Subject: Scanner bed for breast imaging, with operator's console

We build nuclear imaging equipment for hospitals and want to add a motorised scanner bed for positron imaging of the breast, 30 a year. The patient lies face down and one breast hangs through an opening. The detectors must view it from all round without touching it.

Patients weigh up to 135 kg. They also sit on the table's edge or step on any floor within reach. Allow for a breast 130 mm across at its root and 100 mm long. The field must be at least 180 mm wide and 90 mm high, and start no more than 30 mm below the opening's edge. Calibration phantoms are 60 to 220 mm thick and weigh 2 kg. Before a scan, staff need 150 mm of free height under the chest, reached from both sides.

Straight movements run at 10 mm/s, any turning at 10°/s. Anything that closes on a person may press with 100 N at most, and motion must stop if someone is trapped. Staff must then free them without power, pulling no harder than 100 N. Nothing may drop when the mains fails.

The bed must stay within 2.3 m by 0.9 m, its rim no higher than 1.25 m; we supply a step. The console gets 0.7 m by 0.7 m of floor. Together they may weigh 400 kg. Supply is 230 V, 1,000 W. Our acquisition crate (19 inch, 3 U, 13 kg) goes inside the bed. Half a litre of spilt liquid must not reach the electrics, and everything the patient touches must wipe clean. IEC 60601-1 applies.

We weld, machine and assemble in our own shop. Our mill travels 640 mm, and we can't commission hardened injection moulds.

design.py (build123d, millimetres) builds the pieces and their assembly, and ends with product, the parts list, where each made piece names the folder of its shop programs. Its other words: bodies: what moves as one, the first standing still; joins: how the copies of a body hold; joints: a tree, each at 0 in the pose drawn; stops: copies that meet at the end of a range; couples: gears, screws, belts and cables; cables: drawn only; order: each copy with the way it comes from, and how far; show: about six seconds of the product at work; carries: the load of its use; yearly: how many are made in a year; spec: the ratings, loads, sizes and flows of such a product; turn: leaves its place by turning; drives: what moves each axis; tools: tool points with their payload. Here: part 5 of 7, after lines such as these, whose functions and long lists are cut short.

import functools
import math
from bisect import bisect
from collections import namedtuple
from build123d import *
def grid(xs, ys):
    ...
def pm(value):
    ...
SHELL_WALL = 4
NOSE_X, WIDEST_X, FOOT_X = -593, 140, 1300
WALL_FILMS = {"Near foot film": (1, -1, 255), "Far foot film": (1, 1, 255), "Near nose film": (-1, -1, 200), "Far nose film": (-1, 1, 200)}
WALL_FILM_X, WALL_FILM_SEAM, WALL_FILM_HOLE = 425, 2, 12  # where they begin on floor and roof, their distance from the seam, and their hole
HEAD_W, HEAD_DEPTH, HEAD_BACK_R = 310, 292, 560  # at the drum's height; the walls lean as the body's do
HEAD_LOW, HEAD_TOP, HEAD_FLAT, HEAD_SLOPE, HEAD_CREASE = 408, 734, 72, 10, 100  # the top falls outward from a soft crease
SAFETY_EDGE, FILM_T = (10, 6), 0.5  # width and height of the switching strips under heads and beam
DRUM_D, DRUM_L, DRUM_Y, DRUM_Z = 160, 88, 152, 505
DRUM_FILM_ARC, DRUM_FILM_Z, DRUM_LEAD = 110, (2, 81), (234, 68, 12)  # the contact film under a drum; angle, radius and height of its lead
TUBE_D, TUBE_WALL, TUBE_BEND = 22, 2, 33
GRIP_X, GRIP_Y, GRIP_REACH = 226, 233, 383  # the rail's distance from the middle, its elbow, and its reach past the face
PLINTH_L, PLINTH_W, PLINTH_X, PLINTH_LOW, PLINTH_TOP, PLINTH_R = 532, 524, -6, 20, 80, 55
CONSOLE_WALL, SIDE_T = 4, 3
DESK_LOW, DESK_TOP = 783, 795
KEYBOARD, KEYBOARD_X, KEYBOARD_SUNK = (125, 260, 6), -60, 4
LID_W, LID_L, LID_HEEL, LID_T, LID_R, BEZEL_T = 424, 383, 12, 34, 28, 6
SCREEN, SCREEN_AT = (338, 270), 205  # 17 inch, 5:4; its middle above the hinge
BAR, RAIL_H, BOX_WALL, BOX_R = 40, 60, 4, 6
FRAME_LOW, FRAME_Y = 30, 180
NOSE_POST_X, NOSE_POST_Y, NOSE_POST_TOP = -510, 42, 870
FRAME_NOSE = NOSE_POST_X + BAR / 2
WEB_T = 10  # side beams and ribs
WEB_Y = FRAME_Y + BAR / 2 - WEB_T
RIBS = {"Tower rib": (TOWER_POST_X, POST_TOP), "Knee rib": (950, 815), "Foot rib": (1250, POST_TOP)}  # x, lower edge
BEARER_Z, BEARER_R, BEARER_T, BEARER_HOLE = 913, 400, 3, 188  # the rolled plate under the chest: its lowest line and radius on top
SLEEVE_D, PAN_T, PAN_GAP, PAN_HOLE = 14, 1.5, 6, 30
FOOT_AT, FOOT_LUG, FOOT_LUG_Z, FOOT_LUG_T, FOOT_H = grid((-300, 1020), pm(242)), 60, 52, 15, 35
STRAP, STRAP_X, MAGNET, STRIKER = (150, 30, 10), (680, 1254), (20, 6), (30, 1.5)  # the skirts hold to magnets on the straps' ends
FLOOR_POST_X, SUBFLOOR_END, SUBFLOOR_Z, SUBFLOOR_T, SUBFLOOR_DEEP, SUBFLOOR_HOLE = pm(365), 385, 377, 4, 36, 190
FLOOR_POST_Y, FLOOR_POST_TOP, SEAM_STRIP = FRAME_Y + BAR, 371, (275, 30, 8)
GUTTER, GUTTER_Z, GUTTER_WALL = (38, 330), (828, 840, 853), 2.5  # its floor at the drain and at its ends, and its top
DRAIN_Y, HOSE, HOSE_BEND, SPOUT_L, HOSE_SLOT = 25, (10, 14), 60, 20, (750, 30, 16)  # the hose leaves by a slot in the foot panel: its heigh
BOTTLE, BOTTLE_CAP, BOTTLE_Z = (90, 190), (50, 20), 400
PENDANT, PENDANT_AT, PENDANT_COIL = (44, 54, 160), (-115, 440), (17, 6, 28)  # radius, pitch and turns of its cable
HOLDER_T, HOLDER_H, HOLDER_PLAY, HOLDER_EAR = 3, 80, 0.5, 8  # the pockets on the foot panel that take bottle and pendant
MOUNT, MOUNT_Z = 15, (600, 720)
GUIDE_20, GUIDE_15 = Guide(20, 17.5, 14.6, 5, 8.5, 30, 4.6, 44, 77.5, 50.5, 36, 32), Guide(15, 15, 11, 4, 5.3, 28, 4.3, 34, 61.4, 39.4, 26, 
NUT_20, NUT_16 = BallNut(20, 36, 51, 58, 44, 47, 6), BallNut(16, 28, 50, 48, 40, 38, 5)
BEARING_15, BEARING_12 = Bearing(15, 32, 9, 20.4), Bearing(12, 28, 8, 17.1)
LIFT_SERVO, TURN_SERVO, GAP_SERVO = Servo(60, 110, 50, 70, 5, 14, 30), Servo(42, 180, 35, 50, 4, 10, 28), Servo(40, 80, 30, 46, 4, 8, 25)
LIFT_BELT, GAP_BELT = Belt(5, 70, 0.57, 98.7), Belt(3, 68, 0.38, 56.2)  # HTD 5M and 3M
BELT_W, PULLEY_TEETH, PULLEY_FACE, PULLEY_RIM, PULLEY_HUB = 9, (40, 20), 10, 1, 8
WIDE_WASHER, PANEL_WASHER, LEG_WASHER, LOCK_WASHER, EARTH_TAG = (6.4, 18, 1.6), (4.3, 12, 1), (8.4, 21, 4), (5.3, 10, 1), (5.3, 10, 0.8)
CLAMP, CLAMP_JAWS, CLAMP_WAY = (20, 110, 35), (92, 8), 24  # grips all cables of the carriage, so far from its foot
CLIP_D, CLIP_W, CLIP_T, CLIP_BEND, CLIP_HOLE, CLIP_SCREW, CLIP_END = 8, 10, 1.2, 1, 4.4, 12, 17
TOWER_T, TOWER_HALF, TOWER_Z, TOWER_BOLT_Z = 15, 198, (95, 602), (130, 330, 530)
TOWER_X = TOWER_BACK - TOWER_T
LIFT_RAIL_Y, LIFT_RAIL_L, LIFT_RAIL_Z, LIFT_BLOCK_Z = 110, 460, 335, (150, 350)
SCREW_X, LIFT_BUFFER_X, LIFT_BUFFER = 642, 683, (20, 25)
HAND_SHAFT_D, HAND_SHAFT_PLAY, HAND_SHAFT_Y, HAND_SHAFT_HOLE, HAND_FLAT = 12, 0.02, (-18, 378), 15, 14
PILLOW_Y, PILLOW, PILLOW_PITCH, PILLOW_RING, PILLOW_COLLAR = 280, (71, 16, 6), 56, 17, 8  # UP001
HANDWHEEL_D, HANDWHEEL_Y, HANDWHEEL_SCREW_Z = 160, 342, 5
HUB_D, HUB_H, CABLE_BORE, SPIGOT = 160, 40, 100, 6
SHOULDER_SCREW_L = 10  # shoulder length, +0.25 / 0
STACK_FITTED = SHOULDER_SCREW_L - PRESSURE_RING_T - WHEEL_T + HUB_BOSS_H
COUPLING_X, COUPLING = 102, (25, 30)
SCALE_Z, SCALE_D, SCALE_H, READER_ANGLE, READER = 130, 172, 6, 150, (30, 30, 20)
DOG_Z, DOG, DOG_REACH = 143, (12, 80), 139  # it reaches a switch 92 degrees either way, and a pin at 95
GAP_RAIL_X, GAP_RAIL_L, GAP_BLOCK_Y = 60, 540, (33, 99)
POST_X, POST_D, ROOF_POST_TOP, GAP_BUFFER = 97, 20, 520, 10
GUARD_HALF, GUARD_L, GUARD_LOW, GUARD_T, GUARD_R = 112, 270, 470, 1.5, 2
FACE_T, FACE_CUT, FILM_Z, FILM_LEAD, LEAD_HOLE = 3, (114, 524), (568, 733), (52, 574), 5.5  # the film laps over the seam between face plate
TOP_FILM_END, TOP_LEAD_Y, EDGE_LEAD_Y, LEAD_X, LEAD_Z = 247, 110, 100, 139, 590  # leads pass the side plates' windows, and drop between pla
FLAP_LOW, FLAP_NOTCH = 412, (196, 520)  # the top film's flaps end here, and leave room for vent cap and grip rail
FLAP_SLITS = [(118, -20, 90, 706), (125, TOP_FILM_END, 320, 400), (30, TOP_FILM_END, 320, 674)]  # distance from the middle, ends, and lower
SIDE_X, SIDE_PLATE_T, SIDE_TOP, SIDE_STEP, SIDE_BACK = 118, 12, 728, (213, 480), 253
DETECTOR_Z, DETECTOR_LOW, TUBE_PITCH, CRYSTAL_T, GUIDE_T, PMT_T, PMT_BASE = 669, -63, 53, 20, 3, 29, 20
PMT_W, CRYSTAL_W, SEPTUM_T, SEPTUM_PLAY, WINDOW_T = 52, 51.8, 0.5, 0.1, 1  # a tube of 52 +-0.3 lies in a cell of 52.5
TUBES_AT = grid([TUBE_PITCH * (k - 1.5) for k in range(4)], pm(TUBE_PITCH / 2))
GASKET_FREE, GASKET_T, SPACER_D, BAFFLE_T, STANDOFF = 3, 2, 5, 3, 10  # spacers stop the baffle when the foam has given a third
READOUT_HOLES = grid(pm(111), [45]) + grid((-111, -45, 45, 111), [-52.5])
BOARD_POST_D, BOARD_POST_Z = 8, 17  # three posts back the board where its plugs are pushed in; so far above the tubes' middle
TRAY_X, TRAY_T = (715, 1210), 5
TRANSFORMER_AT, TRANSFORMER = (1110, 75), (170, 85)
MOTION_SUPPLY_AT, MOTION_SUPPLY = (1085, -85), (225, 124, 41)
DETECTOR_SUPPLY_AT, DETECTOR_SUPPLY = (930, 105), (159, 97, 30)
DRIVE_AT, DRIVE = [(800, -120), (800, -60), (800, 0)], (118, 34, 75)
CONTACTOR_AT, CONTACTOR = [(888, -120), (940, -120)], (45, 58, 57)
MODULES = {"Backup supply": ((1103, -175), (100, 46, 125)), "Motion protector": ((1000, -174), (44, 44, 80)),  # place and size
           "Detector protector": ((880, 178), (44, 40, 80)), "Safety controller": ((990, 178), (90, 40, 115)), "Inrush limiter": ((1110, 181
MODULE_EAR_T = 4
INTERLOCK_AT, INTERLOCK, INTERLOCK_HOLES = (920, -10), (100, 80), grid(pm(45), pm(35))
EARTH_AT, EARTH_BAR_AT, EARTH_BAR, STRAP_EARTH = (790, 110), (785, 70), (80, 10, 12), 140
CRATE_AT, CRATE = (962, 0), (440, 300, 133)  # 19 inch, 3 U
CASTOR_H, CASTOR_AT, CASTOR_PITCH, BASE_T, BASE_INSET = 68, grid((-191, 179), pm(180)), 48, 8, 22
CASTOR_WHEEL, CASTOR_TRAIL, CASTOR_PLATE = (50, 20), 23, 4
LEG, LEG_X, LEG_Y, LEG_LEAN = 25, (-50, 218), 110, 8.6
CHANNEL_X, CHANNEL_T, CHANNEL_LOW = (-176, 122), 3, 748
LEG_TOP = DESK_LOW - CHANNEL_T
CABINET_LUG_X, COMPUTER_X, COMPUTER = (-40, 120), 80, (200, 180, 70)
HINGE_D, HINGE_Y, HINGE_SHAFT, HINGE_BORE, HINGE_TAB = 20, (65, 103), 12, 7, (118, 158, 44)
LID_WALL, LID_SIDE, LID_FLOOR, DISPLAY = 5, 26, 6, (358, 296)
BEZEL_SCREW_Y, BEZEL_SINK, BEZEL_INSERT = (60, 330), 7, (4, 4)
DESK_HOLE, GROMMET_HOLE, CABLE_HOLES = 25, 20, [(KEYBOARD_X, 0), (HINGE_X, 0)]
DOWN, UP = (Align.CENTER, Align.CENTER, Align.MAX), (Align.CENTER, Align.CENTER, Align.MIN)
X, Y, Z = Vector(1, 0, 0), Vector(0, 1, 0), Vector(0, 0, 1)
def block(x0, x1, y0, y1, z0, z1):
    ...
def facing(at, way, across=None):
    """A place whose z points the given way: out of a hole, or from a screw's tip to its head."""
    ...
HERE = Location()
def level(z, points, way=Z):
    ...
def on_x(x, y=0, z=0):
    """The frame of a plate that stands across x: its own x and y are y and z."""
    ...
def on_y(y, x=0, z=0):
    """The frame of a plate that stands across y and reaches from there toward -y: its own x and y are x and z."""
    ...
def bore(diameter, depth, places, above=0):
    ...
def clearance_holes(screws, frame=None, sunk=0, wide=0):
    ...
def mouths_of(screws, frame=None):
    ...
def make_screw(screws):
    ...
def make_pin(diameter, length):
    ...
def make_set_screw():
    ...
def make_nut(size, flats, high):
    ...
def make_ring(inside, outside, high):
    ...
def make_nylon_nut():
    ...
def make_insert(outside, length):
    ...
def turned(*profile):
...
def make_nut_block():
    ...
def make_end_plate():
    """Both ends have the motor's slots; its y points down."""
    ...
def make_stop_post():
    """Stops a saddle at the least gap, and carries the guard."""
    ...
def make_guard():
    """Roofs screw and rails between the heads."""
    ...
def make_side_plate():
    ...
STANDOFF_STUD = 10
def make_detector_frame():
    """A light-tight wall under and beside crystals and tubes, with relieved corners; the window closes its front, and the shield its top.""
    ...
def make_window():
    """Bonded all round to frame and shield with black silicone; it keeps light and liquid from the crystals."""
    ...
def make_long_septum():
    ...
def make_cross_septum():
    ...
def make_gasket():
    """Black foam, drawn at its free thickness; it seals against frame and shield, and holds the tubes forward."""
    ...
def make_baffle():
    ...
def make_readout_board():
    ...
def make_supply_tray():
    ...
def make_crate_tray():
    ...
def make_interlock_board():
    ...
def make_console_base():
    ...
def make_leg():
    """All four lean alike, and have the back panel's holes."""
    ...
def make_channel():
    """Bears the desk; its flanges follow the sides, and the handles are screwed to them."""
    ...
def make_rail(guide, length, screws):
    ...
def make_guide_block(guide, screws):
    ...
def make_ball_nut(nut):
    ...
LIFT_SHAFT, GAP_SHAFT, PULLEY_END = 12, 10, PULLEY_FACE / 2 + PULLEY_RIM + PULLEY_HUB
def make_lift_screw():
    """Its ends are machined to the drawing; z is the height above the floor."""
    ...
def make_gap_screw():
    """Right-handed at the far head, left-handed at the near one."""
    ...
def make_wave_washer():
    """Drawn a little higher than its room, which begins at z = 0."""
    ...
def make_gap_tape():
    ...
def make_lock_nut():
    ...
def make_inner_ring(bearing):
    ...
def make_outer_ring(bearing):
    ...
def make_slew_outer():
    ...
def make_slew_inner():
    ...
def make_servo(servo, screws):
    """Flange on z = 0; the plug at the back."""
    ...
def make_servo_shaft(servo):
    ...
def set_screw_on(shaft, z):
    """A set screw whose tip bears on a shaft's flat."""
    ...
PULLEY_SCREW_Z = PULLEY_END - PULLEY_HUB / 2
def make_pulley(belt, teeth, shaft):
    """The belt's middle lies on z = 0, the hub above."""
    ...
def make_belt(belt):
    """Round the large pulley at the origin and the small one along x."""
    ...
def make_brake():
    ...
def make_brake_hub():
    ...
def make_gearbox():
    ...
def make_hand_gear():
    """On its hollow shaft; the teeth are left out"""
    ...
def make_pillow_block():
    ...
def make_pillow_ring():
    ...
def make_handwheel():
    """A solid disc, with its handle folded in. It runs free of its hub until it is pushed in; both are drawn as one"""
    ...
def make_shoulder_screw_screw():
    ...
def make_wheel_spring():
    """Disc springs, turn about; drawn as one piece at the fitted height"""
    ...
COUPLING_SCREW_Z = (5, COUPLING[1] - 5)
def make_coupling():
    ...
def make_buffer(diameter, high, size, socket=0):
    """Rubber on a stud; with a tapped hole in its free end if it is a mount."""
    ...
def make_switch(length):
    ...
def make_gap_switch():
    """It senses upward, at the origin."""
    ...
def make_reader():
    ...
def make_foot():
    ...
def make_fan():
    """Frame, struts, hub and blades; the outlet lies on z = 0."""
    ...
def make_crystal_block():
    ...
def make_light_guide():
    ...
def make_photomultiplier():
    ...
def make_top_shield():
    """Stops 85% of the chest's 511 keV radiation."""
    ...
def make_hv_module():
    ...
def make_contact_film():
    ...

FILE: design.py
def make_top_film():
    """Drawn as it lies on a head's cover; its flaps hang over sides and back, and are slit where a flat sheet can't follow."""
    with BuildPart() as film:
        add(head_body(-FILM_T, -20, HEAD_LOW))
        add(head_body(0, -30, HEAD_LOW - 5), mode=Mode.SUBTRACT)
        add(block(-HEAD_W, HEAD_W, 0, 2 * HEAD_DEPTH, FLAP_LOW, 2 * HEAD_TOP), mode=Mode.INTERSECT)
        for aside, start, end, low in FLAP_SLITS:
            for x0, x1 in ((-HEAD_W, -aside), (aside, HEAD_W)):
                add(block(x0, x1, start, end, low, 2 * HEAD_TOP), mode=Mode.SUBTRACT)
        add(block(-HEAD_W, -SIDE_X, FLAP_NOTCH[0], TOP_FILM_END + 1, 0, FLAP_NOTCH[1]), mode=Mode.SUBTRACT)
        bore(DRUM_D + 4, 1, [DRUM], above=2)
    return film.part


def make_drum_film():
    """Drawn as it lies round the underside of a drum."""
    with BuildPart() as film:
        with BuildSketch(Plane.XZ.rotated((0, 0, 270 - DRUM_FILM_ARC / 2))):
            span(DRUM_D / 2, DRUM_D / 2 + FILM_T, *DRUM_FILM_Z)
        revolve(axis=Axis.Z, revolution_arc=DRUM_FILM_ARC)
    return film.part


def make_wall_film(name):
    """Drawn as it lies on an end wall of the bay, from floor to roof."""
    end, side, reach = WALL_FILMS[name]
    with BuildPart() as film:
        add(block(*sorted((end * WALL_FILM_X, end * TOWER_X)), -reach, -WALL_FILM_SEAM, 0, 1100))
        add(bay(0), mode=Mode.INTERSECT)
        add(bay(-FILM_T), mode=Mode.SUBTRACT)
        bore(WALL_FILM_HOLE, SHELL_WALL, SCREWS["Nose screw"].places, above=SHELL_WALL)
        if side > 0:
            mirror(about=Plane.XZ, mode=Mode.REPLACE)
    return film.part

def make_head_edge():
    """Drawn as it is bent round the lower edge of a head's cover."""
    with BuildPart() as edge:
        extrude(head_rim(HEAD_LOW, 0, SAFETY_EDGE[0]).moved(Pos(0, 0, HEAD_LOW)), amount=SAFETY_EDGE[1], dir=-Z)
    return edge.part


def make_beam_edge():
    with BuildPart() as edge:
        Box(SAFETY_EDGE[0], GUARD_L, SAFETY_EDGE[1], align=DOWN)
        fillet(edge.edges().filter_by(Axis.Y).group_by(Axis.Z)[0], 3)
    return edge.part


def make_standoff(stud_length):
    with BuildPart() as standoff:
        with BuildSketch():
            RegularPolygon(2.75, 6, major_radius=False)
        extrude(amount=STANDOFF)
        Cylinder(1.5, stud_length, align=DOWN)
        bore(3, 6, [Pos(0, 0, STANDOFF)])
    return standoff.part


def make_case(size, screws=None, ribs=0):
    """A box with tapped holes, and cooling ribs on top."""
    with BuildPart() as case:
        with BuildSketch():
            RectangleRounded(*size[:2], 2)
        extrude(amount=size[2])
        if ribs:
            with Locations((0, 0, size[2])), GridLocations(size[0] / (ribs + 3), 0, ribs, 1):
                Box(4, size[1] - 30, 3, align=DOWN, mode=Mode.SUBTRACT)
        if screws:
            bore(screws.size, screws.length - screws.grip + 1, mouths_of(screws))
    return case.part


def make_computer():
    with BuildPart() as computer:
        add(make_case(COMPUTER, ribs=16))
        Box(COMPUTER[0] + 32, COMPUTER[1] - 20, EAR_T, align=UP)
        clearance_holes(SCREWS["Computer screw"])
    return computer.part


def make_transformer():
    with BuildPart() as core:
        Cylinder(TRANSFORMER[0] / 2, TRANSFORMER[1], align=UP)
        fillet(core.edges().filter_by(GeomType.CIRCLE), 14)
        bore(60, 8, [Pos(0, 0, TRANSFORMER[1])])
        screws = SCREWS["Transformer screw"]
        bore(screws.size, screws.length, mouths_of(screws))
    return core.part


def make_drive():
    length, width, high = DRIVE
    with BuildPart() as drive:
        Box(length, width, EAR_T, align=UP)
        Box(length - 24, width, high - 10, align=UP)
        with GridLocations(30, 0, 3, 1):  # plugs for supply, motor and bus
            Box(24, 14, high, align=UP)
        clearance_holes(SCREWS["Drive screw"])
    return drive.part


def make_contactor():
    width, length, high = CONTACTOR
    with BuildPart() as contactor:
        Box(width, length + 24, EAR_T, align=UP)
        Box(width, length, high - 15, align=UP)
        Box(width, length / 2, high, align=UP)
        clearance_holes(SCREWS["Contactor screw"])
    return contactor.part


def make_module(name):
    size = MODULES[name][1]
    with BuildPart() as module:
        add(make_case(size))
        Box(size[0] + 2 * EAR, size[1] - 10, MODULE_EAR_T, align=UP)
        clearance_holes(SCREWS["Module screw"], MODULE_PLACES[name])
    return module.part


def make_crate():
    length, depth, high = CRATE
    with BuildPart() as crate:
        add(make_case(CRATE, SCREWS["Crate screw"], 20))
        add(block(*pm(482.6 / 2), -depth / 2, 3 - depth / 2, 0, high))  # rack 19
        with Locations((0, -depth / 2, high / 2)), GridLocations(40.6, 0, 10, 1):  # the cards' fronts
            Box(39, 5, high - 12)
    return crate.part


def make_inlet():
    with BuildPart() as inlet:
        with BuildSketch():
            RectangleRounded(31, 51.5, 3)
            SlotOverall(50, 12)
        extrude(amount=INLET_T)
        with BuildSketch():
            RectangleRounded(INLET_CUT[0] - 0.5, INLET_CUT[1] - 0.5, 2)
        extrude(amount=-32)
        add(block(-12, 12, -21, -6, -14, INLET_T), mode=Mode.SUBTRACT)
        with Locations((0, 14, INLET_T)):
            Box(19, 13, 4, align=UP)
        clearance_holes(SCREWS["Inlet screw"])
    return inlet.part


def make_stop_button():
    with BuildPart() as button:
        turned((0, -47), (20, -47), (20, -14), (22, -13), (22, 0), (29.5, 0), (29.5, 11), (20, 11), (20, 20), (40, 22), (40, 33), (28, 38), (0, 39))
    return button.part


def make_reset_button():
    with BuildPart() as button:
        turned((0, -47), (20, -47), (20, -14), (22, -13), (22, 0), (29.5, 0), (29.5, 11), (24, 11), (24, 10), (0, 10))
    return button.part


def make_striker():
    with BuildPart() as disc:
        Cylinder(STRIKER[0] / 2, STRIKER[1], align=UP)
    return disc.part


def make_seam_strip():
    """Drawn at its free thickness."""
    with BuildPart() as strip:
        Box(*SEAM_STRIP, align=UP)
    return strip.part


def make_drain_hose():
    """From the gutter's spout, out through the foot panel and down to the bottle's cap."""
    slant = lambda x: (x, HOSE_SLOT[0] + FOOT_X + SHELL_WALL / 2 - x)
    corners = [(GUTTER_X, GUTTER_Z[0] - 2), slant(GUTTER_X), slant(BOTTLE_PLACE.position.X), (BOTTLE_PLACE.position.X, BOTTLE_Z + BOTTLE[1] + BOTTLE_CAP[1] + 2)]
    with BuildPart() as hose:
        with BuildLine(Plane.XZ) as path:
            FilletPolyline(*corners, radius=HOSE_BEND)
        with BuildSketch(Plane.XY.offset(corners[0][1])), Locations((GUTTER_X, 0)):
            Circle(HOSE[1] / 2)
            Circle(HOSE[0] / 2, mode=Mode.SUBTRACT)
        sweep(path=path.line)
    return hose.part


def make_waste_bottle():
    """With its vented screw cap."""
    (d, high), (cap, cap_h), barb = BOTTLE, BOTTLE_CAP, HOSE[0] + 0.4
    top = high + cap_h
    with BuildPart() as bottle:
        turned((0, 0), (d - 8, 0), (d, 4), (d, high - 20), (cap, high), (cap, top), (barb, top), (barb, top + SPOUT_L), (barb - 3, top + SPOUT_L), (barb - 3, top - 2),
               (cap - 6, top - 2), (cap - 6, high), (d - 3, high - 21), (d - 3, 5), (d - 9, 2), (0, 2))
        bore(2, 3, [Pos(cap / 4, 0, top)])
    return bottle.part


def holder(room, place):
    """A pocket round that outline, on a plate with an ear at each side."""
    size = room.bounding_box().size
    back, half = -size.X / 2 - HOLDER_PLAY, size.Y / 2 + HOLDER_T + 2 * HOLDER_EAR
    with BuildPart() as pocket:
        add(block(back - HOLDER_T, back, *pm(half), -HOLDER_T, HOLDER_H))
        for wall, low, mode in ((HOLDER_T - 1, -HOLDER_T, Mode.ADD), (0, 0, Mode.SUBTRACT)):
            extrude(offset(room, HOLDER_PLAY + wall - 0.1, mode=Mode.PRIVATE).moved(Pos(0, 0, low)), amount=HOLDER_H - low, mode=mode)
        clearance_holes(SCREWS["Holder screw"], place)
    return pocket.part


def make_bottle_holder():
    """Closed below, so that it keeps drips."""
    with BuildSketch() as room:
        Circle(BOTTLE[0] / 2)
    return holder(room.sketch, BOTTLE_PLACE)


def pendant_section():
    with BuildSketch() as section:
        RectangleRounded(*PENDANT[:2], 12)
    return section.sketch


def make_pendant_holder():
    with BuildPart() as pocket:
        add(holder(pendant_section(), PENDANT_PLACE))
        add(block(-6, PENDANT[0], -6, 6, -HOLDER_T, HOLDER_H), mode=Mode.SUBTRACT)  # the cable slips in here
    return pocket.part


def make_pendant():
    """The fingers hold its enabling bar; the stop button is under the thumb."""
    with BuildPart() as grip:
        extrude(pendant_section(), amount=PENDANT[2])
        fillet(grip.edges().group_by(Axis.Z)[-1], 6)
        with BuildSketch(Plane.YZ.offset(PENDANT[0] / 2)), Locations((0, (HOLDER_H + PENDANT[2]) / 2)):
            SlotOverall(60, 20, rotation=90)
        extrude(amount=5)
        Cylinder(5, 12, align=DOWN)
    return grip.part


def make_pendant_stop():
    with BuildPart() as button:
        turned((0, 0), (20, 0), (20, 8), (30, 10), (30, 17), (22, 20), (0, 21))
    return button.part


def make_socket():
    """With the link cable's plug in it."""
    with BuildPart() as socket:
        turned((0, -22), (18, -22), (18, -14), (22, -13), (22, 0), (28, 0), (28, 3), (23, 3), (23, 8), (27, 8), (27, 24), (22, 26), (15, 45), (0, 45))
    return socket.part


def make_encoder():
    """Its seat lies on z = 0, against the wall's inside."""
    with BuildPart() as case:
        turned((0, -46), (50, -46), (50, -3), (24, -3), (24, 0), (ENCODER_BUSH, 0), (ENCODER_BUSH, 11), (KNOB_SHAFT + 0.06, 11), (KNOB_SHAFT + 0.06, -20), (0, -20))
    return case.part


def make_encoder_shaft():
    with BuildPart() as shaft:
        turned((0, -19.97), (KNOB_SHAFT, -19.97), (KNOB_SHAFT, KNOB_LIFT + KNOB_BORE_END), (0, KNOB_LIFT + KNOB_BORE_END))
        shaft_flat(KNOB_SHAFT, KNOB_LIFT + 7, KNOB_LIFT + KNOB_BORE_END)
    return shaft.part


def make_tube_plug():
    with BuildPart() as plug:
        shank = TUBE_D - 2 * TUBE_WALL + 0.5
        turned((0, 3), (TUBE_D - 4, 3), (TUBE_D, 1), (TUBE_D, 0), (shank, 0), (shank, -10), (shank - 2, -12), (TUBE_D - 8, -12), (TUBE_D - 8, 0), (0, 0))
    return plug.part


def make_grommet():
    bore_d, lip = GROMMET_HOLE - 5, GROMMET_HOLE + 4
    with BuildPart() as grommet:
        turned((bore_d, -2), (lip, -2), (lip, 0), (GROMMET_HOLE, 0), (GROMMET_HOLE, CHANNEL_T), (lip, CHANNEL_T), (lip, CHANNEL_T + 2), (bore_d, CHANNEL_T + 2))
    return grommet.part


def make_earth_tag():
    with BuildPart() as tag:
        with BuildSketch():
            Circle(EARTH_TAG[1] / 2)
            span(-2, 2, 0, 18)
            Circle(EARTH_TAG[0] / 2, mode=Mode.SUBTRACT)
        extrude(amount=EARTH_TAG[2])
        with Locations(facing((0, 10, 2.5), Y)):
            Cylinder(2.3, 10, align=UP)
    return tag.part


def make_earth_bar():
    with BuildPart() as bar:
        Box(*EARTH_BAR, align=UP)
        with Locations((0, 0, EARTH_BAR[2])), GridLocations(8, 0, 7, 1):
            Cylinder(2, 6, align=DOWN, mode=Mode.SUBTRACT)
        clearance_holes(SCREWS["Earth bar screw"])
    return bar.part


def make_cable_clamp():
    """Drawn shut, as one piece and without its foam jaws"""
    with BuildPart() as clamp:
        Box(*CLAMP, align=UP)
        with Locations((0, 0, CLAMP_WAY)):
            Box(CLAMP[0], *CLAMP_JAWS, mode=Mode.SUBTRACT)
        clearance_holes(SCREWS["Clamp screw"])
    return clamp.part


def make_cable_clip():
    """The cable runs along y, over the origin."""
    r, bend = (CLIP_D + CLIP_T) / 2, CLIP_BEND + CLIP_T / 2
    middle, upper = r + CLIP_T / 2, CLIP_GRIP - CLIP_T / 2
    fall = math.degrees(math.asin((middle - upper - bend) / (r + bend)))
    neck = (r + bend) * math.cos(math.radians(fall))
    with BuildPart() as clip:
        with BuildLine(Plane.XZ) as path:
            Line((CLIP_END, CLIP_T / 2), (0, CLIP_T / 2))
            CenterArc((0, middle), r, -90, -270 - fall)
            CenterArc((neck, upper + bend), bend, 180 - fall, 90 + fall)
            Line((neck, upper), (CLIP_END, upper))
        with BuildSketch(Plane(origin=(CLIP_END, 0, CLIP_T / 2), x_dir=Y, z_dir=-X)):
            Rectangle(CLIP_W, CLIP_T)
        sweep(path=path.line)
        bore(CLIP_HOLE, CLIP_GRIP + 1, SCREWS["Clip screw"].local, above=1)
        fillet(clip.edges().filter_by(Axis.Z).group_by(Axis.X)[-1], 0.4 * CLIP_W)
    return clip.part


def make_castor():
    """Its pad is screwed down to the floor, by a spanner under the plinth; fork and pad are drawn fixed"""
    with BuildPart() as castor:
        with BuildSketch():
            RectangleRounded(60, 60, 5)
        extrude(amount=-CASTOR_PLATE)
        Cylinder(20, 10, align=DOWN)
        with BuildSketch(Plane.XZ):
            Polygon((-32, -50), (-16, -52), (14, -10), (-20, -10), align=None)
        extrude(amount=14.5, both=True)
        with Locations(CASTOR_AXLE):
            Cylinder(CASTOR_WHEEL[0] / 2 + 4, CASTOR_WHEEL[1] + 0.2, mode=Mode.SUBTRACT)
            Cylinder(3, CASTOR_WHEEL[1] + 2)
        add(block(0, 30, -9, 9, -20, -10))
        with Locations((20, 0, -CASTOR_H)):
            Cylinder(15, 8, align=UP)
            Cylinder(6, CASTOR_H - 15, align=UP)
        with BuildSketch(Plane.XY.offset(8 - CASTOR_H)), Locations((20, 0)):
            RegularPolygon(8.5, 6, major_radius=False)
        extrude(amount=7)
        clearance_holes(SCREWS["Castor screw"])
    return castor.part


def make_castor_wheel():
    with BuildPart() as wheel:
        Cylinder(CASTOR_WHEEL[0] / 2, CASTOR_WHEEL[1])
        fillet(wheel.edges().filter_by(GeomType.CIRCLE), 3)
        Cylinder(3.05, CASTOR_WHEEL[1], mode=Mode.SUBTRACT)
    return wheel.part


def make_keyboard():
    with BuildPart() as keyboard:
        with BuildSketch():
            RectangleRounded(*KEYBOARD[:2], 6)
        extrude(amount=KEYBOARD[2])
        chamfer(keyboard.edges().group_by(Axis.Z)[-1], 1)
    return keyboard.part


def make_display():
    with BuildPart() as display:
        add(block(*pm(DISPLAY[0] / 2), SCREEN_AT - DISPLAY[1] / 2, SCREEN_AT + DISPLAY[1] / 2, BEZEL_T - LID_T / 2 + 0.3, LID_T / 2 - LID_FLOOR))
        bore(4, 7, mouths_of(SCREWS["Display screw"]))
    return display.part


def make_hinge_barrel():
    """The friction cartridge."""
    with BuildPart() as barrel:
        with Locations(on_x(HINGE_Y[0])):
            Cylinder(HINGE_D / 2, HINGE_Y[1] - HINGE_Y[0], align=UP)
        bore(HINGE_BORE, HINGE_Y[1], [on_x(HINGE_Y[1])])
        bore(HINGE_SHAFT + 0.06, 9, [on_x(HINGE_Y[1])])
        bore(4, 6, mouths_of(SCREWS["Hinge screw"], HINGE * on_x(0)), above=1)
    return barrel.part


def make_hinge_leaf(side):
    floor = LID_T / 2 - LID_FLOOR
    with BuildPart() as leaf:
        with Locations(on_x(HINGE_TAB[1])):
            Cylinder(HINGE_SHAFT / 2, HINGE_TAB[1] - HINGE_Y[1] + 8.97, align=DOWN)
        add(block(*HINGE_TAB[:2], -4, HINGE_TAB[2], 4, floor))
        bore(HINGE_BORE, HINGE_TAB[1], [on_x(HINGE_TAB[1])])
        if side < 0:
            mirror(about=Plane.YZ, mode=Mode.REPLACE)
        bore(4, floor, mouths_of(SCREWS["Lid screw"]))
    return leaf.part


# ---------------------------------------------------------------- Assembly
def in_heads(places):
    return [head * place for head in HEADS for place in places]


def in_console(places):
    return [CONSOLE * place for place in places]


ON_PLASTIC = ("Deck screw", "Cabinet lug screw")  # each has a wide washer
COUPLING_PLACE = WORM * Pos(0, 0, COUPLING_X)
SET_SCREWS = [*[at * set_screw_on(shaft, PULLEY_SCREW_Z) for at, shaft in ((LIFT_PULLEY, LIFT_SHAFT), (LIFT_PINION, LIFT_SERVO.shaft), (GAP_PULLEY, GAP_SHAFT), (GAP_PINION, GAP_SERVO.shaft))],
              *[COUPLING_PLACE * set_screw_on(TURN_SERVO.shaft, z) for z in COUPLING_SCREW_Z],
              *[knob * Rot(0, 0, -90) * set_screw_on(KNOB_SHAFT, KNOB_SCREW_Z) for knob in KNOBS],
              *[gear * set_screw_on(HAND_SHAFT_D, GEAR_SCREW_Z) for gear in HAND_GEARS], HANDWHEEL_PLACE * set_screw_on(HAND_SHAFT_D, HANDWHEEL_SCREW_Z),
              HAND_SHAFT * set_screw_on(HAND_SHAFT_D, PILLOW_Y + PILLOW_SCREW_Z)]
PLACES = {
    # Frame
    "Base rail": BASE_RAILS,
    "Nose bar": [facing((NOSE_POST_X, FRAME_Y + BAR / 2, FRAME_LOW + RAIL_H / 2), -Y, X)],
    "Cross bar": CROSS_BARS,
    "Nose post": NOSE_POSTS,
    "Tower post": TOWER_POSTS,
    "Sleeve": SLEEVES,
    "Foot post": FOOT_POSTS,
    "Floor post": FLOOR_POSTS,
    "Shelf bar": SHELF_BARS,
    "Side beam": [on_y(-WEB_Y), on_y(WEB_Y + WEB_T)],
    "Nose rib": [on_x(FRAME_NOSE)],
    "Tower rib": [on_x(RIBS["Tower rib"][0] - WEB_T / 2)],
    "Knee rib": [on_x(RIBS["Knee rib"][0] - WEB_T / 2)],
    "Foot rib": [on_x(RIBS["Foot rib"][0] - WEB_T / 2)],
    "Loop rib": [LOOP_RIB],
    "Chest bearer": [Pos(0, 0, BEARER_Z)],
    "Floor pan": [Pos(0, 0, FRAME_LOW - PAN_T)],
    "Deck tab": TABS,
    "Foot lug": [Pos(x, y, FOOT_LUG_Z) * Rot(0, 0, 180 * (y < 0)) for x, y in FOOT_AT],
    "Strap": STRAPS,
    "Near edge tube": [HERE],
    "Far edge tube": [HERE],
    **{name: [arm.place for arm in pair] for name, pair in ARMS.items()},
    "Levelling foot": level(0, FOOT_AT),
    "Foot nut": level(FOOT_LUG_Z - 8, FOOT_AT),
    # Covers
    "Near shell": [HERE],
    "Far shell": [HERE],
    "Foot panel": [FOOT_PANEL],
    "Panel washer": [head * Pos(0, 0, -PANEL_WASHER[2]) for head in SCREWS["Panel screw"].copies],
    "Floor collar": COLLARS,
    "Near foot film": [HERE],
    "Far foot film": [HERE],
    "Near nose film": [HERE],
    "Far nose film": [HERE],
    "Lug": in_console(CABINET_LUGS),
    "Nose mount": MOUNTS,
    "Shell magnet": [strap * MAGNET_PLACE for strap in STRAPS],
    "Striker": [strap * STRIKER_PLACE for strap in STRAPS],
    "Subfloor": [SUBFLOOR],
    "Seam strip": [SUBFLOOR * Pos(x, 0, SUBFLOOR_T) for x in pm(SUBFLOOR_END - SEAM_STRIP[0] / 2)],
    "Gutter": [HERE],
    "Drain hose": [Pos(0, DRAIN_Y, 0)],
    "Bottle holder": [BOTTLE_PLACE],
    "Waste bottle": [BOTTLE_PLACE],
    "Holder nut": [mouth * Rot(180, 0, 0) for mouth in mouths_of(SCREWS["Holder screw"], HERE)],
    "Deck": [HERE],
    "Wide washer": [head * Pos(0, 0, -WIDE_WASHER[2]) for name in ON_PLASTIC for head in SCREWS[name].copies],
    "Opening ring": [HERE],
    "Breast cup": [CUP],
    "Pad": [HERE],
    "Rim": [HERE],
    "Chest sheet": [HERE],
    "Figure": [HERE],
    "Pivot screw": PIVOTS,
    "Knob": KNOBS,
    "Insert": [knob * INSERT_PLACE for knob in KNOBS] + in_console(mouths_of(SCREWS["Desk screw"], HERE)),
    "Encoder": ENCODERS,
    "Encoder shaft": [encoder * Rot(0, 0, -90) for encoder in ENCODERS],
    "Encoder nut": [encoder * Pos(0, 0, SHELL_WALL + 0.02) for encoder in ENCODERS],
    # Lift
    "Tower plate": [TOWER],
    "Tower washer": [bolt * Pos(0, 0, -TOWER_T - BAR - 1.6) for bolt in SCREWS["Tower bolt"].places],
    "Tower nut": [bolt * Pos(0, 0, -TOWER_T - BAR - 1.6) * Rot(180, 0, 0) for bolt in SCREWS["Tower bolt"].places],
    "Lift rail": LIFT_RAILS,
    "Lift block": LIFT_BLOCKS,
    "Carriage plate": [CARRIAGE],
    "Nut housing": [HOUSING],
    "Low block": [LOW_BLOCK],
    "Top block": [TOP_BLOCK],
    "Motor plate": [MOTOR_PLATE],
    "Cheek": CHEEKS,
    "Lift screw": [Pos(SCREW_X, 0, 0)],
    "Lift nut": [HOUSING],
    "Lock nut": [MOTOR_PLATE],
    "Thrust inner ring": THRUST_BEARINGS,
    "Thrust outer ring": THRUST_BEARINGS,
    "Floating inner ring": [FLOATING_BEARING],
    "Floating outer ring": [FLOATING_BEARING],
    "Brake": [BRAKE],
    "Brake hub": [BRAKE],
    "Lift motor": [LIFT_MOTOR],
    "Lift motor shaft": [LIFT_MOTOR],
    "Lift pulley": [LIFT_PULLEY],
    "Lift pinion": [LIFT_PINION],
    "Lift belt": [LIFT_PULLEY],
    "Lift buffer": LIFT_BUFFERS,
    "Limit switch": SWITCHES[:2],
    "Switch nut": SWITCH_NUTS,
    "Set screw": SET_SCREWS,
    "Hand bracket": [HAND_BRACKET_PLACE],
    "Hand gearbox": [GEARBOX_PLACE],
    "Hand gear": HAND_GEARS,
    "Pillow block": [PILLOW_PLACE],
    "Pillow ring": [HAND_SHAFT * Pos(0, 0, PILLOW_Y)],
    "Hand shaft": [HAND_SHAFT],
    "Handwheel": [HANDWHEEL_PLACE],
    # Turn
    "Stage plate": [STAGE],
    "Slew outer ring": [SLEW],
    "Slew inner ring": [SLEW],
    "Hub": [HUB],
    "Worm wheel": [WHEEL],
    "Pressure ring": [PRESSURE_RING],
    "Wheel spring": [head * Pos(0, 0, -STACK_FITTED) for head in SCREWS["Wheel screw"].copies],
    "Worm": [WORM],
    "Worm block": WORM_BLOCKS,
    "Coupling": [COUPLING_PLACE],
    "Motor bracket": [BRACKET_PLACE],
    "Turn motor": [TURN_MOTOR * Rot(0, 0, 90)],
    "Turn motor shaft": [TURN_MOTOR],
    "Scale ring": [Pos(0, 0, SCALE_Z)],
    "Scale reader": [READER_PLACE],
    "Dog": [DOG_PLACE],
    "Turn switch": SWITCHES[2:],
    "Column": [COLUMN],
    # Gap
    "Beam": [BEAM],
    "Gap rail": GAP_RAILS,
    "Gap block": in_heads(GAP_BLOCKS),
    "Saddle": in_heads([SADDLE]),
    "Nut block": in_heads([NUT_BLOCK_PLACE]),
    "Gap screw": [GAP_SCREW],
    "Gap nut": in_heads([NUT_BLOCK_PLACE]),
    "End plate": [end * END_PLATE for end in ENDS],
    "Gap inner ring": GAP_BEARINGS,
    "Gap outer ring": GAP_BEARINGS,
    "Wave washer": [GAP_BEARINGS[1] * Pos(0, 0, BEARING_12.width)],
    "Gap motor": [GAP_MOTOR * Rot(0, 0, -90)],
    "Gap motor shaft": [GAP_MOTOR],
    "Gap pulley": [GAP_PULLEY],
    "Gap pinion": [GAP_PINION],
    "Gap belt": [GAP_PULLEY],
    "Gap buffer": in_heads(GAP_BUFFERS),
    "Stop post": POSTS,
    "Guard": [GUARD],
    "Gap switch": GAP_SWITCHES,
    "Gap reader": [GAP_READER],
    "Gap tape": [GAP_TAPE_PLACE],
    "Beam edge": BEAM_EDGES,
    # Heads
    "Side plate": in_heads(SIDE_PLATES),
    "Detector frame": in_heads([DETECTOR]),
    "Window": in_heads([DETECTOR * Pos(0, 0, -WINDOW_T)]),
    "Long septum": in_heads([LONG_SEPTUM]),
    "Cross septum": in_heads(CROSS_SEPTA),
    "Face plate": in_heads([on_y(FACE_T)]),
    "Contact film": in_heads([on_y(0)]),
    "Crystal block": in_heads([DETECTOR * Pos(*at) for at in TUBES_AT]),
    "Light guide": in_heads([DETECTOR * Pos(*at, CRYSTAL_T) for at in TUBES_AT]),
    "Photomultiplier": in_heads([DETECTOR * Pos(*at, CRYSTAL_T + GUIDE_T) for at in TUBES_AT]),
    "Gasket": in_heads([DETECTOR * Pos(0, 0, STACK_T - (GASKET_FREE - GASKET_T) / 2)]),
    "Spacer": in_heads([DETECTOR * Pos(*at, STACK_T) for at in STANDOFFS_AT + SHIELD_SCREWS_AT]),
    "Baffle": in_heads([DETECTOR * Pos(0, 0, STACK_T + GASKET_T)]),

    "Standoff": in_heads([READOUT_PLACE * Pos(*at, -STANDOFF) for at in READOUT_HOLES]),
    "Board post": in_heads([DETECTOR * Pos(x, BOARD_POST_Z, STACK_T + GASKET_T + BAFFLE_T) for x in SEPTUM_X]),
    "Readout board": in_heads([READOUT_PLACE]),
    "Top shield": in_heads([SHIELD]),
    "HV module": in_heads([HV_PLACE]),
    "Head cover": HEADS,
    "Top film": HEADS,
    "Edge carrier": in_heads([Pos(0, 0, HEAD_LOW)]),
    "Head edge": HEADS,
    "Ledge": in_heads(LEDGES),
    "Drum": in_heads([DRUM]),
    "Drum film": in_heads([DRUM]),
    "Vent cap": in_heads([VENT]),
    "Fan": in_heads([HEAD_FAN]) + [PANEL_FAN_PLACE],
    "Grip rail": in_heads([GRIP]),
    "Rail clamp": in_heads([RAIL_CLAMP_PLACE]),
    "Rail plug": in_heads([GRIP * facing((GRIP_OUT, GRIP_Y + GRIP_REACH, 0), Y)]),
    # Electrics
    "Supply tray": [LOW_TRAY],
    "Crate tray": [HIGH_TRAY],
    "Transformer": [TRANSFORMER_PLACE],
    "Motion supply": [MOTION_PLACE],
    "Detector supply": [DETECTOR_SUPPLY_PLACE],
    "Servo drive": DRIVES,
    "Contactor": CONTACTORS,
    **{name: [place] for name, place in MODULE_PLACES.items()},
    "Lock washer": EARTHS,
    "Earth lug": [earth * Pos(0, 0, LOCK_WASHER[2]) for earth in EARTHS],
    "Earth bar": [EARTH_BAR_PLACE],
    "Cable clamp": CLAMPS,
    "Cable clip": CLIPS,
    "Tray standoff": [INTERLOCK_PLACE * Pos(*at, -STANDOFF) for at in INTERLOCK_HOLES],
    "Interlock board": [INTERLOCK_PLACE],
    "Crate": [CRATE_PLACE],
    "Mains inlet": [INLET_PLACE],
    "Inlet nut": [mouth * Rot(180, 0, 0) for mouth in mouths_of(SCREWS["Inlet screw"], HERE)],
    "Stop button": STOPS,
    "Reset button": [RESET],
    "Link socket": SOCKETS,
    "Pendant socket": [PENDANT_SOCKET],
    "Pendant holder": [PENDANT_PLACE],
    "Pendant": [PENDANT_PLACE],
    "Pendant stop": [PENDANT_PLACE * Pos(0, 0, PENDANT[2])],
    "Ring nut": [at * Pos(0, 0, -wall) * Rot(180, 0, 0) for at, wall in zip(STOPS + SOCKETS + [RESET, PENDANT_SOCKET], (SHELL_WALL, SHELL_WALL, SIDE_T, SHELL_WALL, SIDE_T, SHELL_WALL, SHELL_WALL))],
    # Console
    "Console base": in_console([BASE]),
    "Castor": in_console(CASTORS),
    "Castor wheel": in_console([castor * CASTOR_AXLE for castor in CASTORS]),
    "Plinth": [CONSOLE],
    "Leg washer": in_console(level(PLINTH_TOP - CONSOLE_WALL, grid(LEG_X, pm(LEG_Y)))),
    "Leg": in_console(LEGS),
    "Computer": in_console([COMPUTER_PLACE]),
    "Channel": in_console([Pos(0, 0, LEG_TOP)]),
    "Grommet": in_console(level(LEG_TOP, CABLE_HOLES)),
    "Desk": in_console([DESK]),
    "Keyboard": in_console([Pos(KEYBOARD_X, 0, DESK_TOP - KEYBOARD_SUNK)]),
    "Console front": [CONSOLE],
    "Console side": in_console([upright_side(-1, 0)]),
    "Stop side": in_console([upright_side(1, 0)]),
    "Console back": in_console([BACK_PANEL]),
    "Packer": in_console(PACKERS),
    "Handle": in_console(HANDLES),
    "Knuckle": in_console([HINGE * on_x(0)]),
    "Hinge barrel": in_console([HINGE * Rot(0, 0, a) * on_x(0) for a in (0, 180)]),
    "Right leaf": in_console([LID]),
    "Left leaf": in_console([LID]),
    "Lid": in_console([LID]),
    "Display": in_console([LID]),
    "Bezel": in_console([LID]),
    "Bezel insert": in_console(mouths_of(SCREWS["Bezel screw"], HERE)),
    **{name: screws.copies for name, screws in SCREWS.items()},
    "Wheel screw": [head * Pos(0, 0, -SHOULDER_SCREW_L) for head in SCREWS["Wheel screw"].copies],
    **{name: [place * Rot(180, 0, 0) for place in dowels.copies] for name, dowels in DOWELS.items()},
}


def copies(name, piece):
    return [place * piece for place in PLACES[name]]


if __name__ == "__main__":
    assembly = Compound(children=[
        *copies("Base rail", make_base_rail()),  # Base rail
        *copies("Nose bar", make_nose_bar()),  # Nose bar
        *copies("Cross bar", make_cross_bar()),  # Cross bar
        *copies("Nose post", make_nose_post()),  # Nose post
        *copies("Tower post", make_tower_post()),  # Tower post
        *copies("Sleeve", make_sleeve()),  # Sleeve
        *copies("Foot post", make_foot_post()),  # Foot post
        *copies("Floor post", make_floor_post()),  # Floor post
        *copies("Shelf bar", make_shelf_bar()),  # Shelf bar
        *copies("Side beam", make_side_beam()),  # Side beam
        *copies("Nose rib", make_nose_rib()),  # Nose rib
        *copies("Tower rib", make_tower_rib()),  # Tower rib
        *copies("Knee rib", make_knee_rib()),  # Knee rib
        *copies("Foot rib", make_foot_rib()),  # Foot rib
        *copies("Loop rib", make_loop_rib()),  # Loop rib
        *copies("Chest bearer", make_chest_bearer()),  # Chest bearer
        *copies("Floor pan", make_floor_pan()),  # Floor pan
        *copies("Deck tab", make_deck_tab()),  # Deck tab
        *copies("Foot lug", make_foot_lug()),  # Foot lug
        *copies("Strap", make_strap()),  # Strap
        *copies("Near edge tube", make_near_edge_tube()),  # Near edge tube
        *copies("Far edge tube", make_far_edge_tube()),  # Far edge tube
        *copies("Head outrigger", make_outrigger("Head outrigger")),  # Head outrigger
        *copies("Chest outrigger", make_outrigger("Chest outrigger")),  # Chest outrigger
        *copies("Hip outrigger", make_outrigger("Hip outrigger")),  # Hip outrigger
        *copies("Tower outrigger", make_outrigger("Tower outrigger")),  # Tower outrigger
        *copies("Knee outrigger", make_outrigger("Knee outrigger")),  # Knee outrigger
        *copies("Foot outrigger", make_outrigger("Foot outrigger")),  # Foot outrigger
        *copies("Levelling foot", make_foot()),  # Levelling foot
        *copies("Foot nut", make_nut(16, 24, 8)),  # Foot nut
        *copies("Near shell", make_near_shell()),  # Near shell
        *copies("Far shell", make_far_shell()),  # Far shell
        *copies("Foot panel", make_foot_panel()),  # Foot panel
        *copies("Panel washer", make_ring(*PANEL_WASHER)),  # Panel washer
        *copies("Floor collar", make_floor_collar()),  # Floor collar
        *copies("Near foot film", make_wall_film("Near foot film")),  # Near foot film
        *copies("Far foot film", make_wall_film("Far foot film")),  # Far foot film
        *copies("Near nose film", make_wall_film("Near nose film")),  # Near nose film
        *copies("Far nose film", make_wall_film("Far nose film")),  # Far nose film
        *copies("Lug", make_lug()),  # Lug
        *copies("Nose mount", make_buffer(MOUNT, MOUNT, 4, 5)),  # Nose mount
        *copies("Shell magnet", make_buffer(*MAGNET, 4)),  # Shell magnet
        *copies("Striker", make_striker()),  # Striker
        *copies("Subfloor", make_subfloor()),  # Subfloor
        *copies("Seam strip", make_seam_strip()),  # Seam strip
        *copies("Gutter", make_gutter()),  # Gutter
        *copies("Drain hose", make_drain_hose()),  # Drain hose
        *copies("Bottle holder", make_bottle_holder()),  # Bottle holder
        *copies("Waste bottle", make_waste_bottle()),  # Waste bottle
        *copies("Holder nut", make_nut(4, 7, 3.2)),  # Holder nut
        *copies("Deck", make_deck()),  # Deck
        *copies("Wide washer", make_ring(*WIDE_WASHER)),  # Wide washer
        *copies("Opening ring", make_opening_ring()),  # Opening ring
        *copies("Breast cup", make_breast_cup()),  # Breast cup
        *copies("Pad", make_pad()),  # Pad
        *copies("Rim", make_rim()),  # Rim
        *copies("Chest sheet", make_chest_sheet()),  # Chest sheet
        *copies("Figure", make_patient()),  # Figure
        *copies("Pivot screw", make_pivot_screw()),  # Pivot screw
        *copies("Knob", make_knob()),  # Knob
        *copies("Insert", make_insert(*INSERT)),  # Insert
        *copies("Encoder", make_encoder()),  # Encoder
        *copies("Encoder shaft", make_encoder_shaft()),  # Encoder shaft
        *copies("Encoder nut", make_nut(ENCODER_BUSH, 19, 2.5)),  # Encoder nut
        *copies("Tower plate", make_tower_plate()),  # Tower plate
        *copies("Tower washer", make_ring(8.4, 16, 1.6)),  # Tower washer
        *copies("Tower nut", make_nylon_nut()),  # Tower nut
        *copies("Lift rail", make_rail(GUIDE_20, LIFT_RAIL_L, SCREWS["Lift rail screw"])),  # Lift rail
        *copies("Lift block", make_guide_block(GUIDE_20, SCREWS["Lift block screw"])),  # Lift block
        *copies("Carriage plate", make_carriage_plate()),  # Carriage plate
        *copies("Nut housing", make_nut_housing()),  # Nut housing
        *copies("Low block", make_low_block()),  # Low block
        *copies("Top block", make_top_block()),  # Top block
        *copies("Motor plate", make_motor_plate()),  # Motor plate
        *copies("Cheek", make_cheek()),  # Cheek
        *copies("Lift screw", make_lift_screw()),  # Lift screw
        *copies("Lift nut", make_ball_nut(NUT_20)),  # Lift nut
        *copies("Lock nut", make_lock_nut()),  # Lock nut
        *copies("Thrust inner ring", make_inner_ring(BEARING_15)),  # Thrust inner ring
        *copies("Thrust outer ring", make_outer_ring(BEARING_15)),  # Thrust outer ring
        *copies("Floating inner ring", make_inner_ring(BEARING_15)),  # Floating inner ring
        *copies("Floating outer ring", make_outer_ring(BEARING_15)),  # Floating outer ring
        *copies("Brake", make_brake()),  # Brake
        *copies("Brake hub", make_brake_hub()),  # Brake hub
        *copies("Lift motor", make_servo(LIFT_SERVO, SCREWS["Lift motor screw"])),  # Lift motor
        *copies("Lift motor shaft", make_servo_shaft(LIFT_SERVO)),  # Lift motor shaft
        *copies("Lift pulley", make_pulley(LIFT_BELT, PULLEY_TEETH[0], LIFT_SHAFT)),  # Lift pulley
        *copies("Lift pinion", make_pulley(LIFT_BELT, PULLEY_TEETH[1], LIFT_SERVO.shaft)),  # Lift pinion
        *copies("Lift belt", make_belt(LIFT_BELT)),  # Lift belt
        *copies("Lift buffer", make_buffer(*LIFT_BUFFER, 6)),  # Lift buffer
        *copies("Limit switch", make_switch(LIFT_SWITCH_L)),  # Limit switch
        *copies("Switch nut", make_nut(SWITCH_D, *SWITCH_NUT)),  # Switch nut
        *copies("Set screw", make_set_screw()),  # Set screw
        *copies("Hand bracket", make_hand_bracket()),  # Hand bracket
        *copies("Hand gearbox", make_gearbox()),  # Hand gearbox
        *copies("Hand gear", make_hand_gear()),  # Hand gear
        *copies("Pillow block", make_pillow_block()),  # Pillow block
        *copies("Pillow ring", make_pillow_ring()),  # Pillow ring
        *copies("Hand shaft", make_hand_shaft()),  # Hand shaft
        *copies("Handwheel", make_handwheel()),  # Handwheel
        *copies("Stage plate", make_stage_plate()),  # Stage plate
        *copies("Slew outer ring", make_slew_outer()),  # Slew outer ring
        *copies("Slew inner ring", make_slew_inner()),  # Slew inner ring
        *copies("Hub", make_hub()),  # Hub
        *copies("Worm wheel", make_worm_wheel()),  # Worm wheel
        *copies("Pressure ring", make_pressure_ring()),  # Pressure ring
        *copies("Wheel spring", make_wheel_spring()),  # Wheel spring
        *copies("Worm", make_worm()),  # Worm
        *copies("Worm block", make_worm_block()),  # Worm block
        *copies("Coupling", make_coupling()),  # Coupling
        *copies("Motor bracket", make_motor_bracket()),  # Motor bracket
        *copies("Turn motor", make_servo(TURN_SERVO, SCREWS["Turn motor screw"])),  # Turn motor
        *copies("Turn motor shaft", make_servo_shaft(TURN_SERVO)),  # Turn motor shaft
        *copies("Scale ring", make_ring(HUB_D + 0.1, SCALE_D, SCALE_H)),  # Scale ring
        *copies("Scale reader", make_reader()),  # Scale reader
        *copies("Dog", make_pin(*DOG)),  # Dog
        *copies("Turn switch", make_switch(TURN_SWITCH_L)),  # Turn switch
        *copies("Column", make_column()),  # Column
        *copies("Beam", make_beam()),  # Beam
        *copies("Gap rail", make_rail(GUIDE_15, GAP_RAIL_L, SCREWS["Gap rail screw"])),  # Gap rail
        *copies("Gap block", make_guide_block(GUIDE_15, SCREWS["Saddle screw"])),  # Gap block
        *copies("Saddle", make_saddle()),  # Saddle
        *copies("Nut block", make_nut_block()),  # Nut block
        *copies("Gap screw", make_gap_screw()),  # Gap screw
        *copies("Gap nut", make_ball_nut(NUT_16)),  # Gap nut
        *copies("End plate", make_end_plate()),  # End plate
        *copies("Gap inner ring", make_inner_ring(BEARING_12)),  # Gap inner ring
        *copies("Gap outer ring", make_outer_ring(BEARING_12)),  # Gap outer ring
        *copies("Wave washer", make_wave_washer()),  # Wave washer
        *copies("Gap motor", make_servo(GAP_SERVO, SCREWS["Gap motor screw"])),  # Gap motor
        *copies("Gap motor shaft", make_servo_shaft(GAP_SERVO)),  # Gap motor shaft
        *copies("Gap pulley", make_pulley(GAP_BELT, PULLEY_TEETH[0], GAP_SHAFT)),  # Gap pulley
        *copies("Gap pinion", make_pulley(GAP_BELT, PULLEY_TEETH[1], GAP_SERVO.shaft)),  # Gap pinion
        *copies("Gap belt", make_belt(GAP_BELT)),  # Gap belt
        *copies("Gap buffer", make_buffer(GAP_BUFFER, GAP_BUFFER, 4)),  # Gap buffer
        *copies("Stop post", make_stop_post()),  # Stop post
        *copies("Guard", make_guard()),  # Guard
        *copies("Gap switch", make_gap_switch()),  # Gap switch
        *copies("Gap reader", make_gap_switch()),  # Gap reader
        *copies("Gap tape", make_gap_tape()),  # Gap tape
        *copies("Beam edge", make_beam_edge()),  # Beam edge
        *copies("Side plate", make_side_plate()),  # Side plate
        *copies("Detector frame", make_detector_frame()),  # Detector frame
        *copies("Window", make_window()),  # Window
        *copies("Long septum", make_long_septum()),  # Long septum
        *copies("Cross septum", make_cross_septum()),  # Cross septum
        *copies("Face plate", make_face_plate()),  # Face plate
        *copies("Contact film", make_contact_film()),  # Contact film
        *copies("Crystal block", make_crystal_block()),  # Crystal block
        *copies("Light guide", make_light_guide()),  # Light guide
        *copies("Photomultiplier", make_photomultiplier()),  # Photomultiplier
        *copies("Gasket", make_gasket()),  # Gasket
        *copies("Spacer", make_ring(3.2, SPACER_D, GASKET_T)),  # Spacer
        *copies("Baffle", make_baffle()),  # Baffle
        *copies("Standoff", make_standoff(STANDOFF_STUD)),  # Standoff
        *copies("Board post", make_ring(BOARD_POST_D / 2, BOARD_POST_D, STANDOFF)),  # Board post
        *copies("Readout board", make_readout_board()),  # Readout board
        *copies("Top shield", make_top_shield()),  # Top shield
        *copies("HV module", make_hv_module()),  # HV module
        *copies("Head cover", make_head_cover()),  # Head cover
        *copies("Top film", make_top_film()),  # Top film
        *copies("Edge carrier", make_edge_carrier()),  # Edge carrier
        *copies("Head edge", make_head_edge()),  # Head edge
        *copies("Ledge", make_ledge()),  # Ledge
        *copies("Drum", make_drum()),  # Drum
        *copies("Drum film", make_drum_film()),  # Drum film
        *copies("Vent cap", make_vent_cap()),  # Vent cap
        *copies("Fan", make_fan()),  # Fan
        *copies("Grip rail", make_grip_rail()),  # Grip rail
        *copies("Rail clamp", make_rail_clamp()),  # Rail clamp
        *copies("Rail plug", make_tube_plug()),  # Rail plug
        *copies("Supply tray", make_supply_tray()),  # Supply tray
        *copies("Crate tray", make_crate_tray()),  # Crate tray
        *copies("Transformer", make_transformer()),  # Transformer
        *copies("Motion supply", make_case(MOTION_SUPPLY, SCREWS["Motion supply screw"], 14)),  # Motion supply
        *copies("Detector supply", make_case(DETECTOR_SUPPLY, SCREWS["Detector supply screw"], 10)),  # Detector supply
        *copies("Servo drive", make_drive()),  # Servo drive
        *copies("Contactor", make_contactor()),  # Contactor
        *copies("Backup supply", make_module("Backup supply")),  # Backup supply
        *copies("Motion protector", make_module("Motion protector")),  # Motion protector
        *copies("Detector protector", make_module("Detector protector")),  # Detector protector
        *copies("Safety controller", make_module("Safety controller")),  # Safety controller
        *copies("Inrush limiter", make_module("Inrush limiter")),  # Inrush limiter
        *copies("Lock washer", make_ring(*LOCK_WASHER)),  # Lock washer
        *copies("Earth lug", make_earth_tag()),  # Earth lug
        *copies("Earth bar", make_earth_bar()),  # Earth bar
        *copies("Cable clamp", make_cable_clamp()),  # Cable clamp
        *copies("Cable clip", make_cable_clip()),  # Cable clip
        *copies("Tray standoff", make_standoff(TRAY_T + 1)),  # Tray standoff
        *copies("Interlock board", make_interlock_board()),  # Interlock board
        *copies("Crate", make_crate()),  # Crate
        *copies("Mains inlet", make_inlet()),  # Mains inlet
        *copies("Inlet nut", make_nut(3, 5.5, 2.4)),  # Inlet nut
        *copies("Stop button", make_stop_button()),  # Stop button
        *copies("Reset button", make_reset_button()),  # Reset button
        *copies("Link socket", make_socket()),  # Link socket
        *copies("Pendant socket", make_socket()),  # Pendant socket
        *copies("Pendant holder", make_pendant_holder()),  # Pendant holder
        *copies("Pendant", make_pendant()),  # Pendant
        *copies("Pendant stop", make_pendant_stop()),  # Pendant stop
        *copies("Ring nut", make_nut(22, 27, 5)),  # Ring nut
        *copies("Console base", make_console_base()),  # Console base
        *copies("Castor", make_castor()),  # Castor
        *copies("Castor wheel", make_castor_wheel()),  # Castor wheel
        *copies("Plinth", make_plinth()),  # Plinth
        *copies("Leg washer", make_ring(*LEG_WASHER)),  # Leg washer
        *copies("Leg", make_leg()),  # Leg
        *copies("Computer", make_computer()),  # Computer
        *copies("Channel", make_channel()),  # Channel
        *copies("Grommet", make_grommet()),  # Grommet
        *copies("Desk", make_desk()),  # Desk
        *copies("Keyboard", make_keyboard()),  # Keyboard
        *copies("Console front", make_console_front()),  # Console front
        *copies("Console side", make_console_side()),  # Console side
        *copies("Stop side", make_stop_side()),  # Stop side
        *copies("Console back", make_console_back()),  # Console back
        *copies("Packer", make_packer()),  # Packer
        *copies("Handle", make_handle()),  # Handle
        *copies("Knuckle", make_knuckle()),  # Knuckle
        *copies("Hinge barrel", make_hinge_barrel()),  # Hinge barrel
        *copies("Right leaf", make_hinge_leaf(-1)),  # Right leaf
        *copies("Left leaf", make_hinge_leaf(1)),  # Left leaf
        *copies("Lid", make_lid()),  # Lid
        *copies("Display", make_display()),  # Display
        *copies("Bezel", make_bezel()),  # Bezel
        *copies("Bezel insert", make_insert(*BEZEL_INSERT)),  # Bezel insert
        *copies("Deck screw", make_screw(SCREWS["Deck screw"])),  # Deck screw
        *copies("Shell screw", make_screw(SCREWS["Shell screw"])),  # Shell screw
        *copies("Subfloor screw", make_screw(SCREWS["Subfloor screw"])),  # Subfloor screw
        *copies("Nose screw", make_screw(SCREWS["Nose screw"])),  # Nose screw
        *copies("Panel screw", make_screw(SCREWS["Panel screw"])),  # Panel screw
        *copies("Panel fan screw", make_screw(SCREWS["Panel fan screw"])),  # Panel fan screw
        *copies("Inlet screw", make_screw(SCREWS["Inlet screw"])),  # Inlet screw
        *copies("Holder screw", make_screw(SCREWS["Holder screw"])),  # Holder screw
        *copies("Tower bolt", make_screw(SCREWS["Tower bolt"])),  # Tower bolt
        *copies("Lift rail screw", make_screw(SCREWS["Lift rail screw"])),  # Lift rail screw
        *copies("Lift block screw", make_screw(SCREWS["Lift block screw"])),  # Lift block screw
        *copies("Bearing block screw", make_screw(SCREWS["Bearing block screw"])),  # Bearing block screw
        *copies("Housing screw", make_screw(SCREWS["Housing screw"])),  # Housing screw
        *copies("Lift nut screw", make_screw(SCREWS["Lift nut screw"])),  # Lift nut screw
        *copies("Brake screw", make_screw(SCREWS["Brake screw"])),  # Brake screw
        *copies("Motor plate screw", make_screw(SCREWS["Motor plate screw"])),  # Motor plate screw
        *copies("Lift motor screw", make_screw(SCREWS["Lift motor screw"])),  # Lift motor screw
        *copies("Hand bracket screw", make_screw(SCREWS["Hand bracket screw"])),  # Hand bracket screw
        *copies("Gearbox screw", make_screw(SCREWS["Gearbox screw"])),  # Gearbox screw
        *copies("Pillow screw", make_screw(SCREWS["Pillow screw"])),  # Pillow screw
        *copies("Carriage screw", make_screw(SCREWS["Carriage screw"])),  # Carriage screw
        *copies("Stage screw", make_screw(SCREWS["Stage screw"])),  # Stage screw
        *copies("Slew screw", make_screw(SCREWS["Slew screw"])),  # Slew screw
        *copies("Hub screw", make_screw(SCREWS["Hub screw"])),  # Hub screw
        *copies("Wheel screw", make_shoulder_screw_screw()),  # Wheel screw
        *copies("Column screw", make_screw(SCREWS["Column screw"])),  # Column screw
        *copies("Worm block screw", make_screw(SCREWS["Worm block screw"])),  # Worm block screw
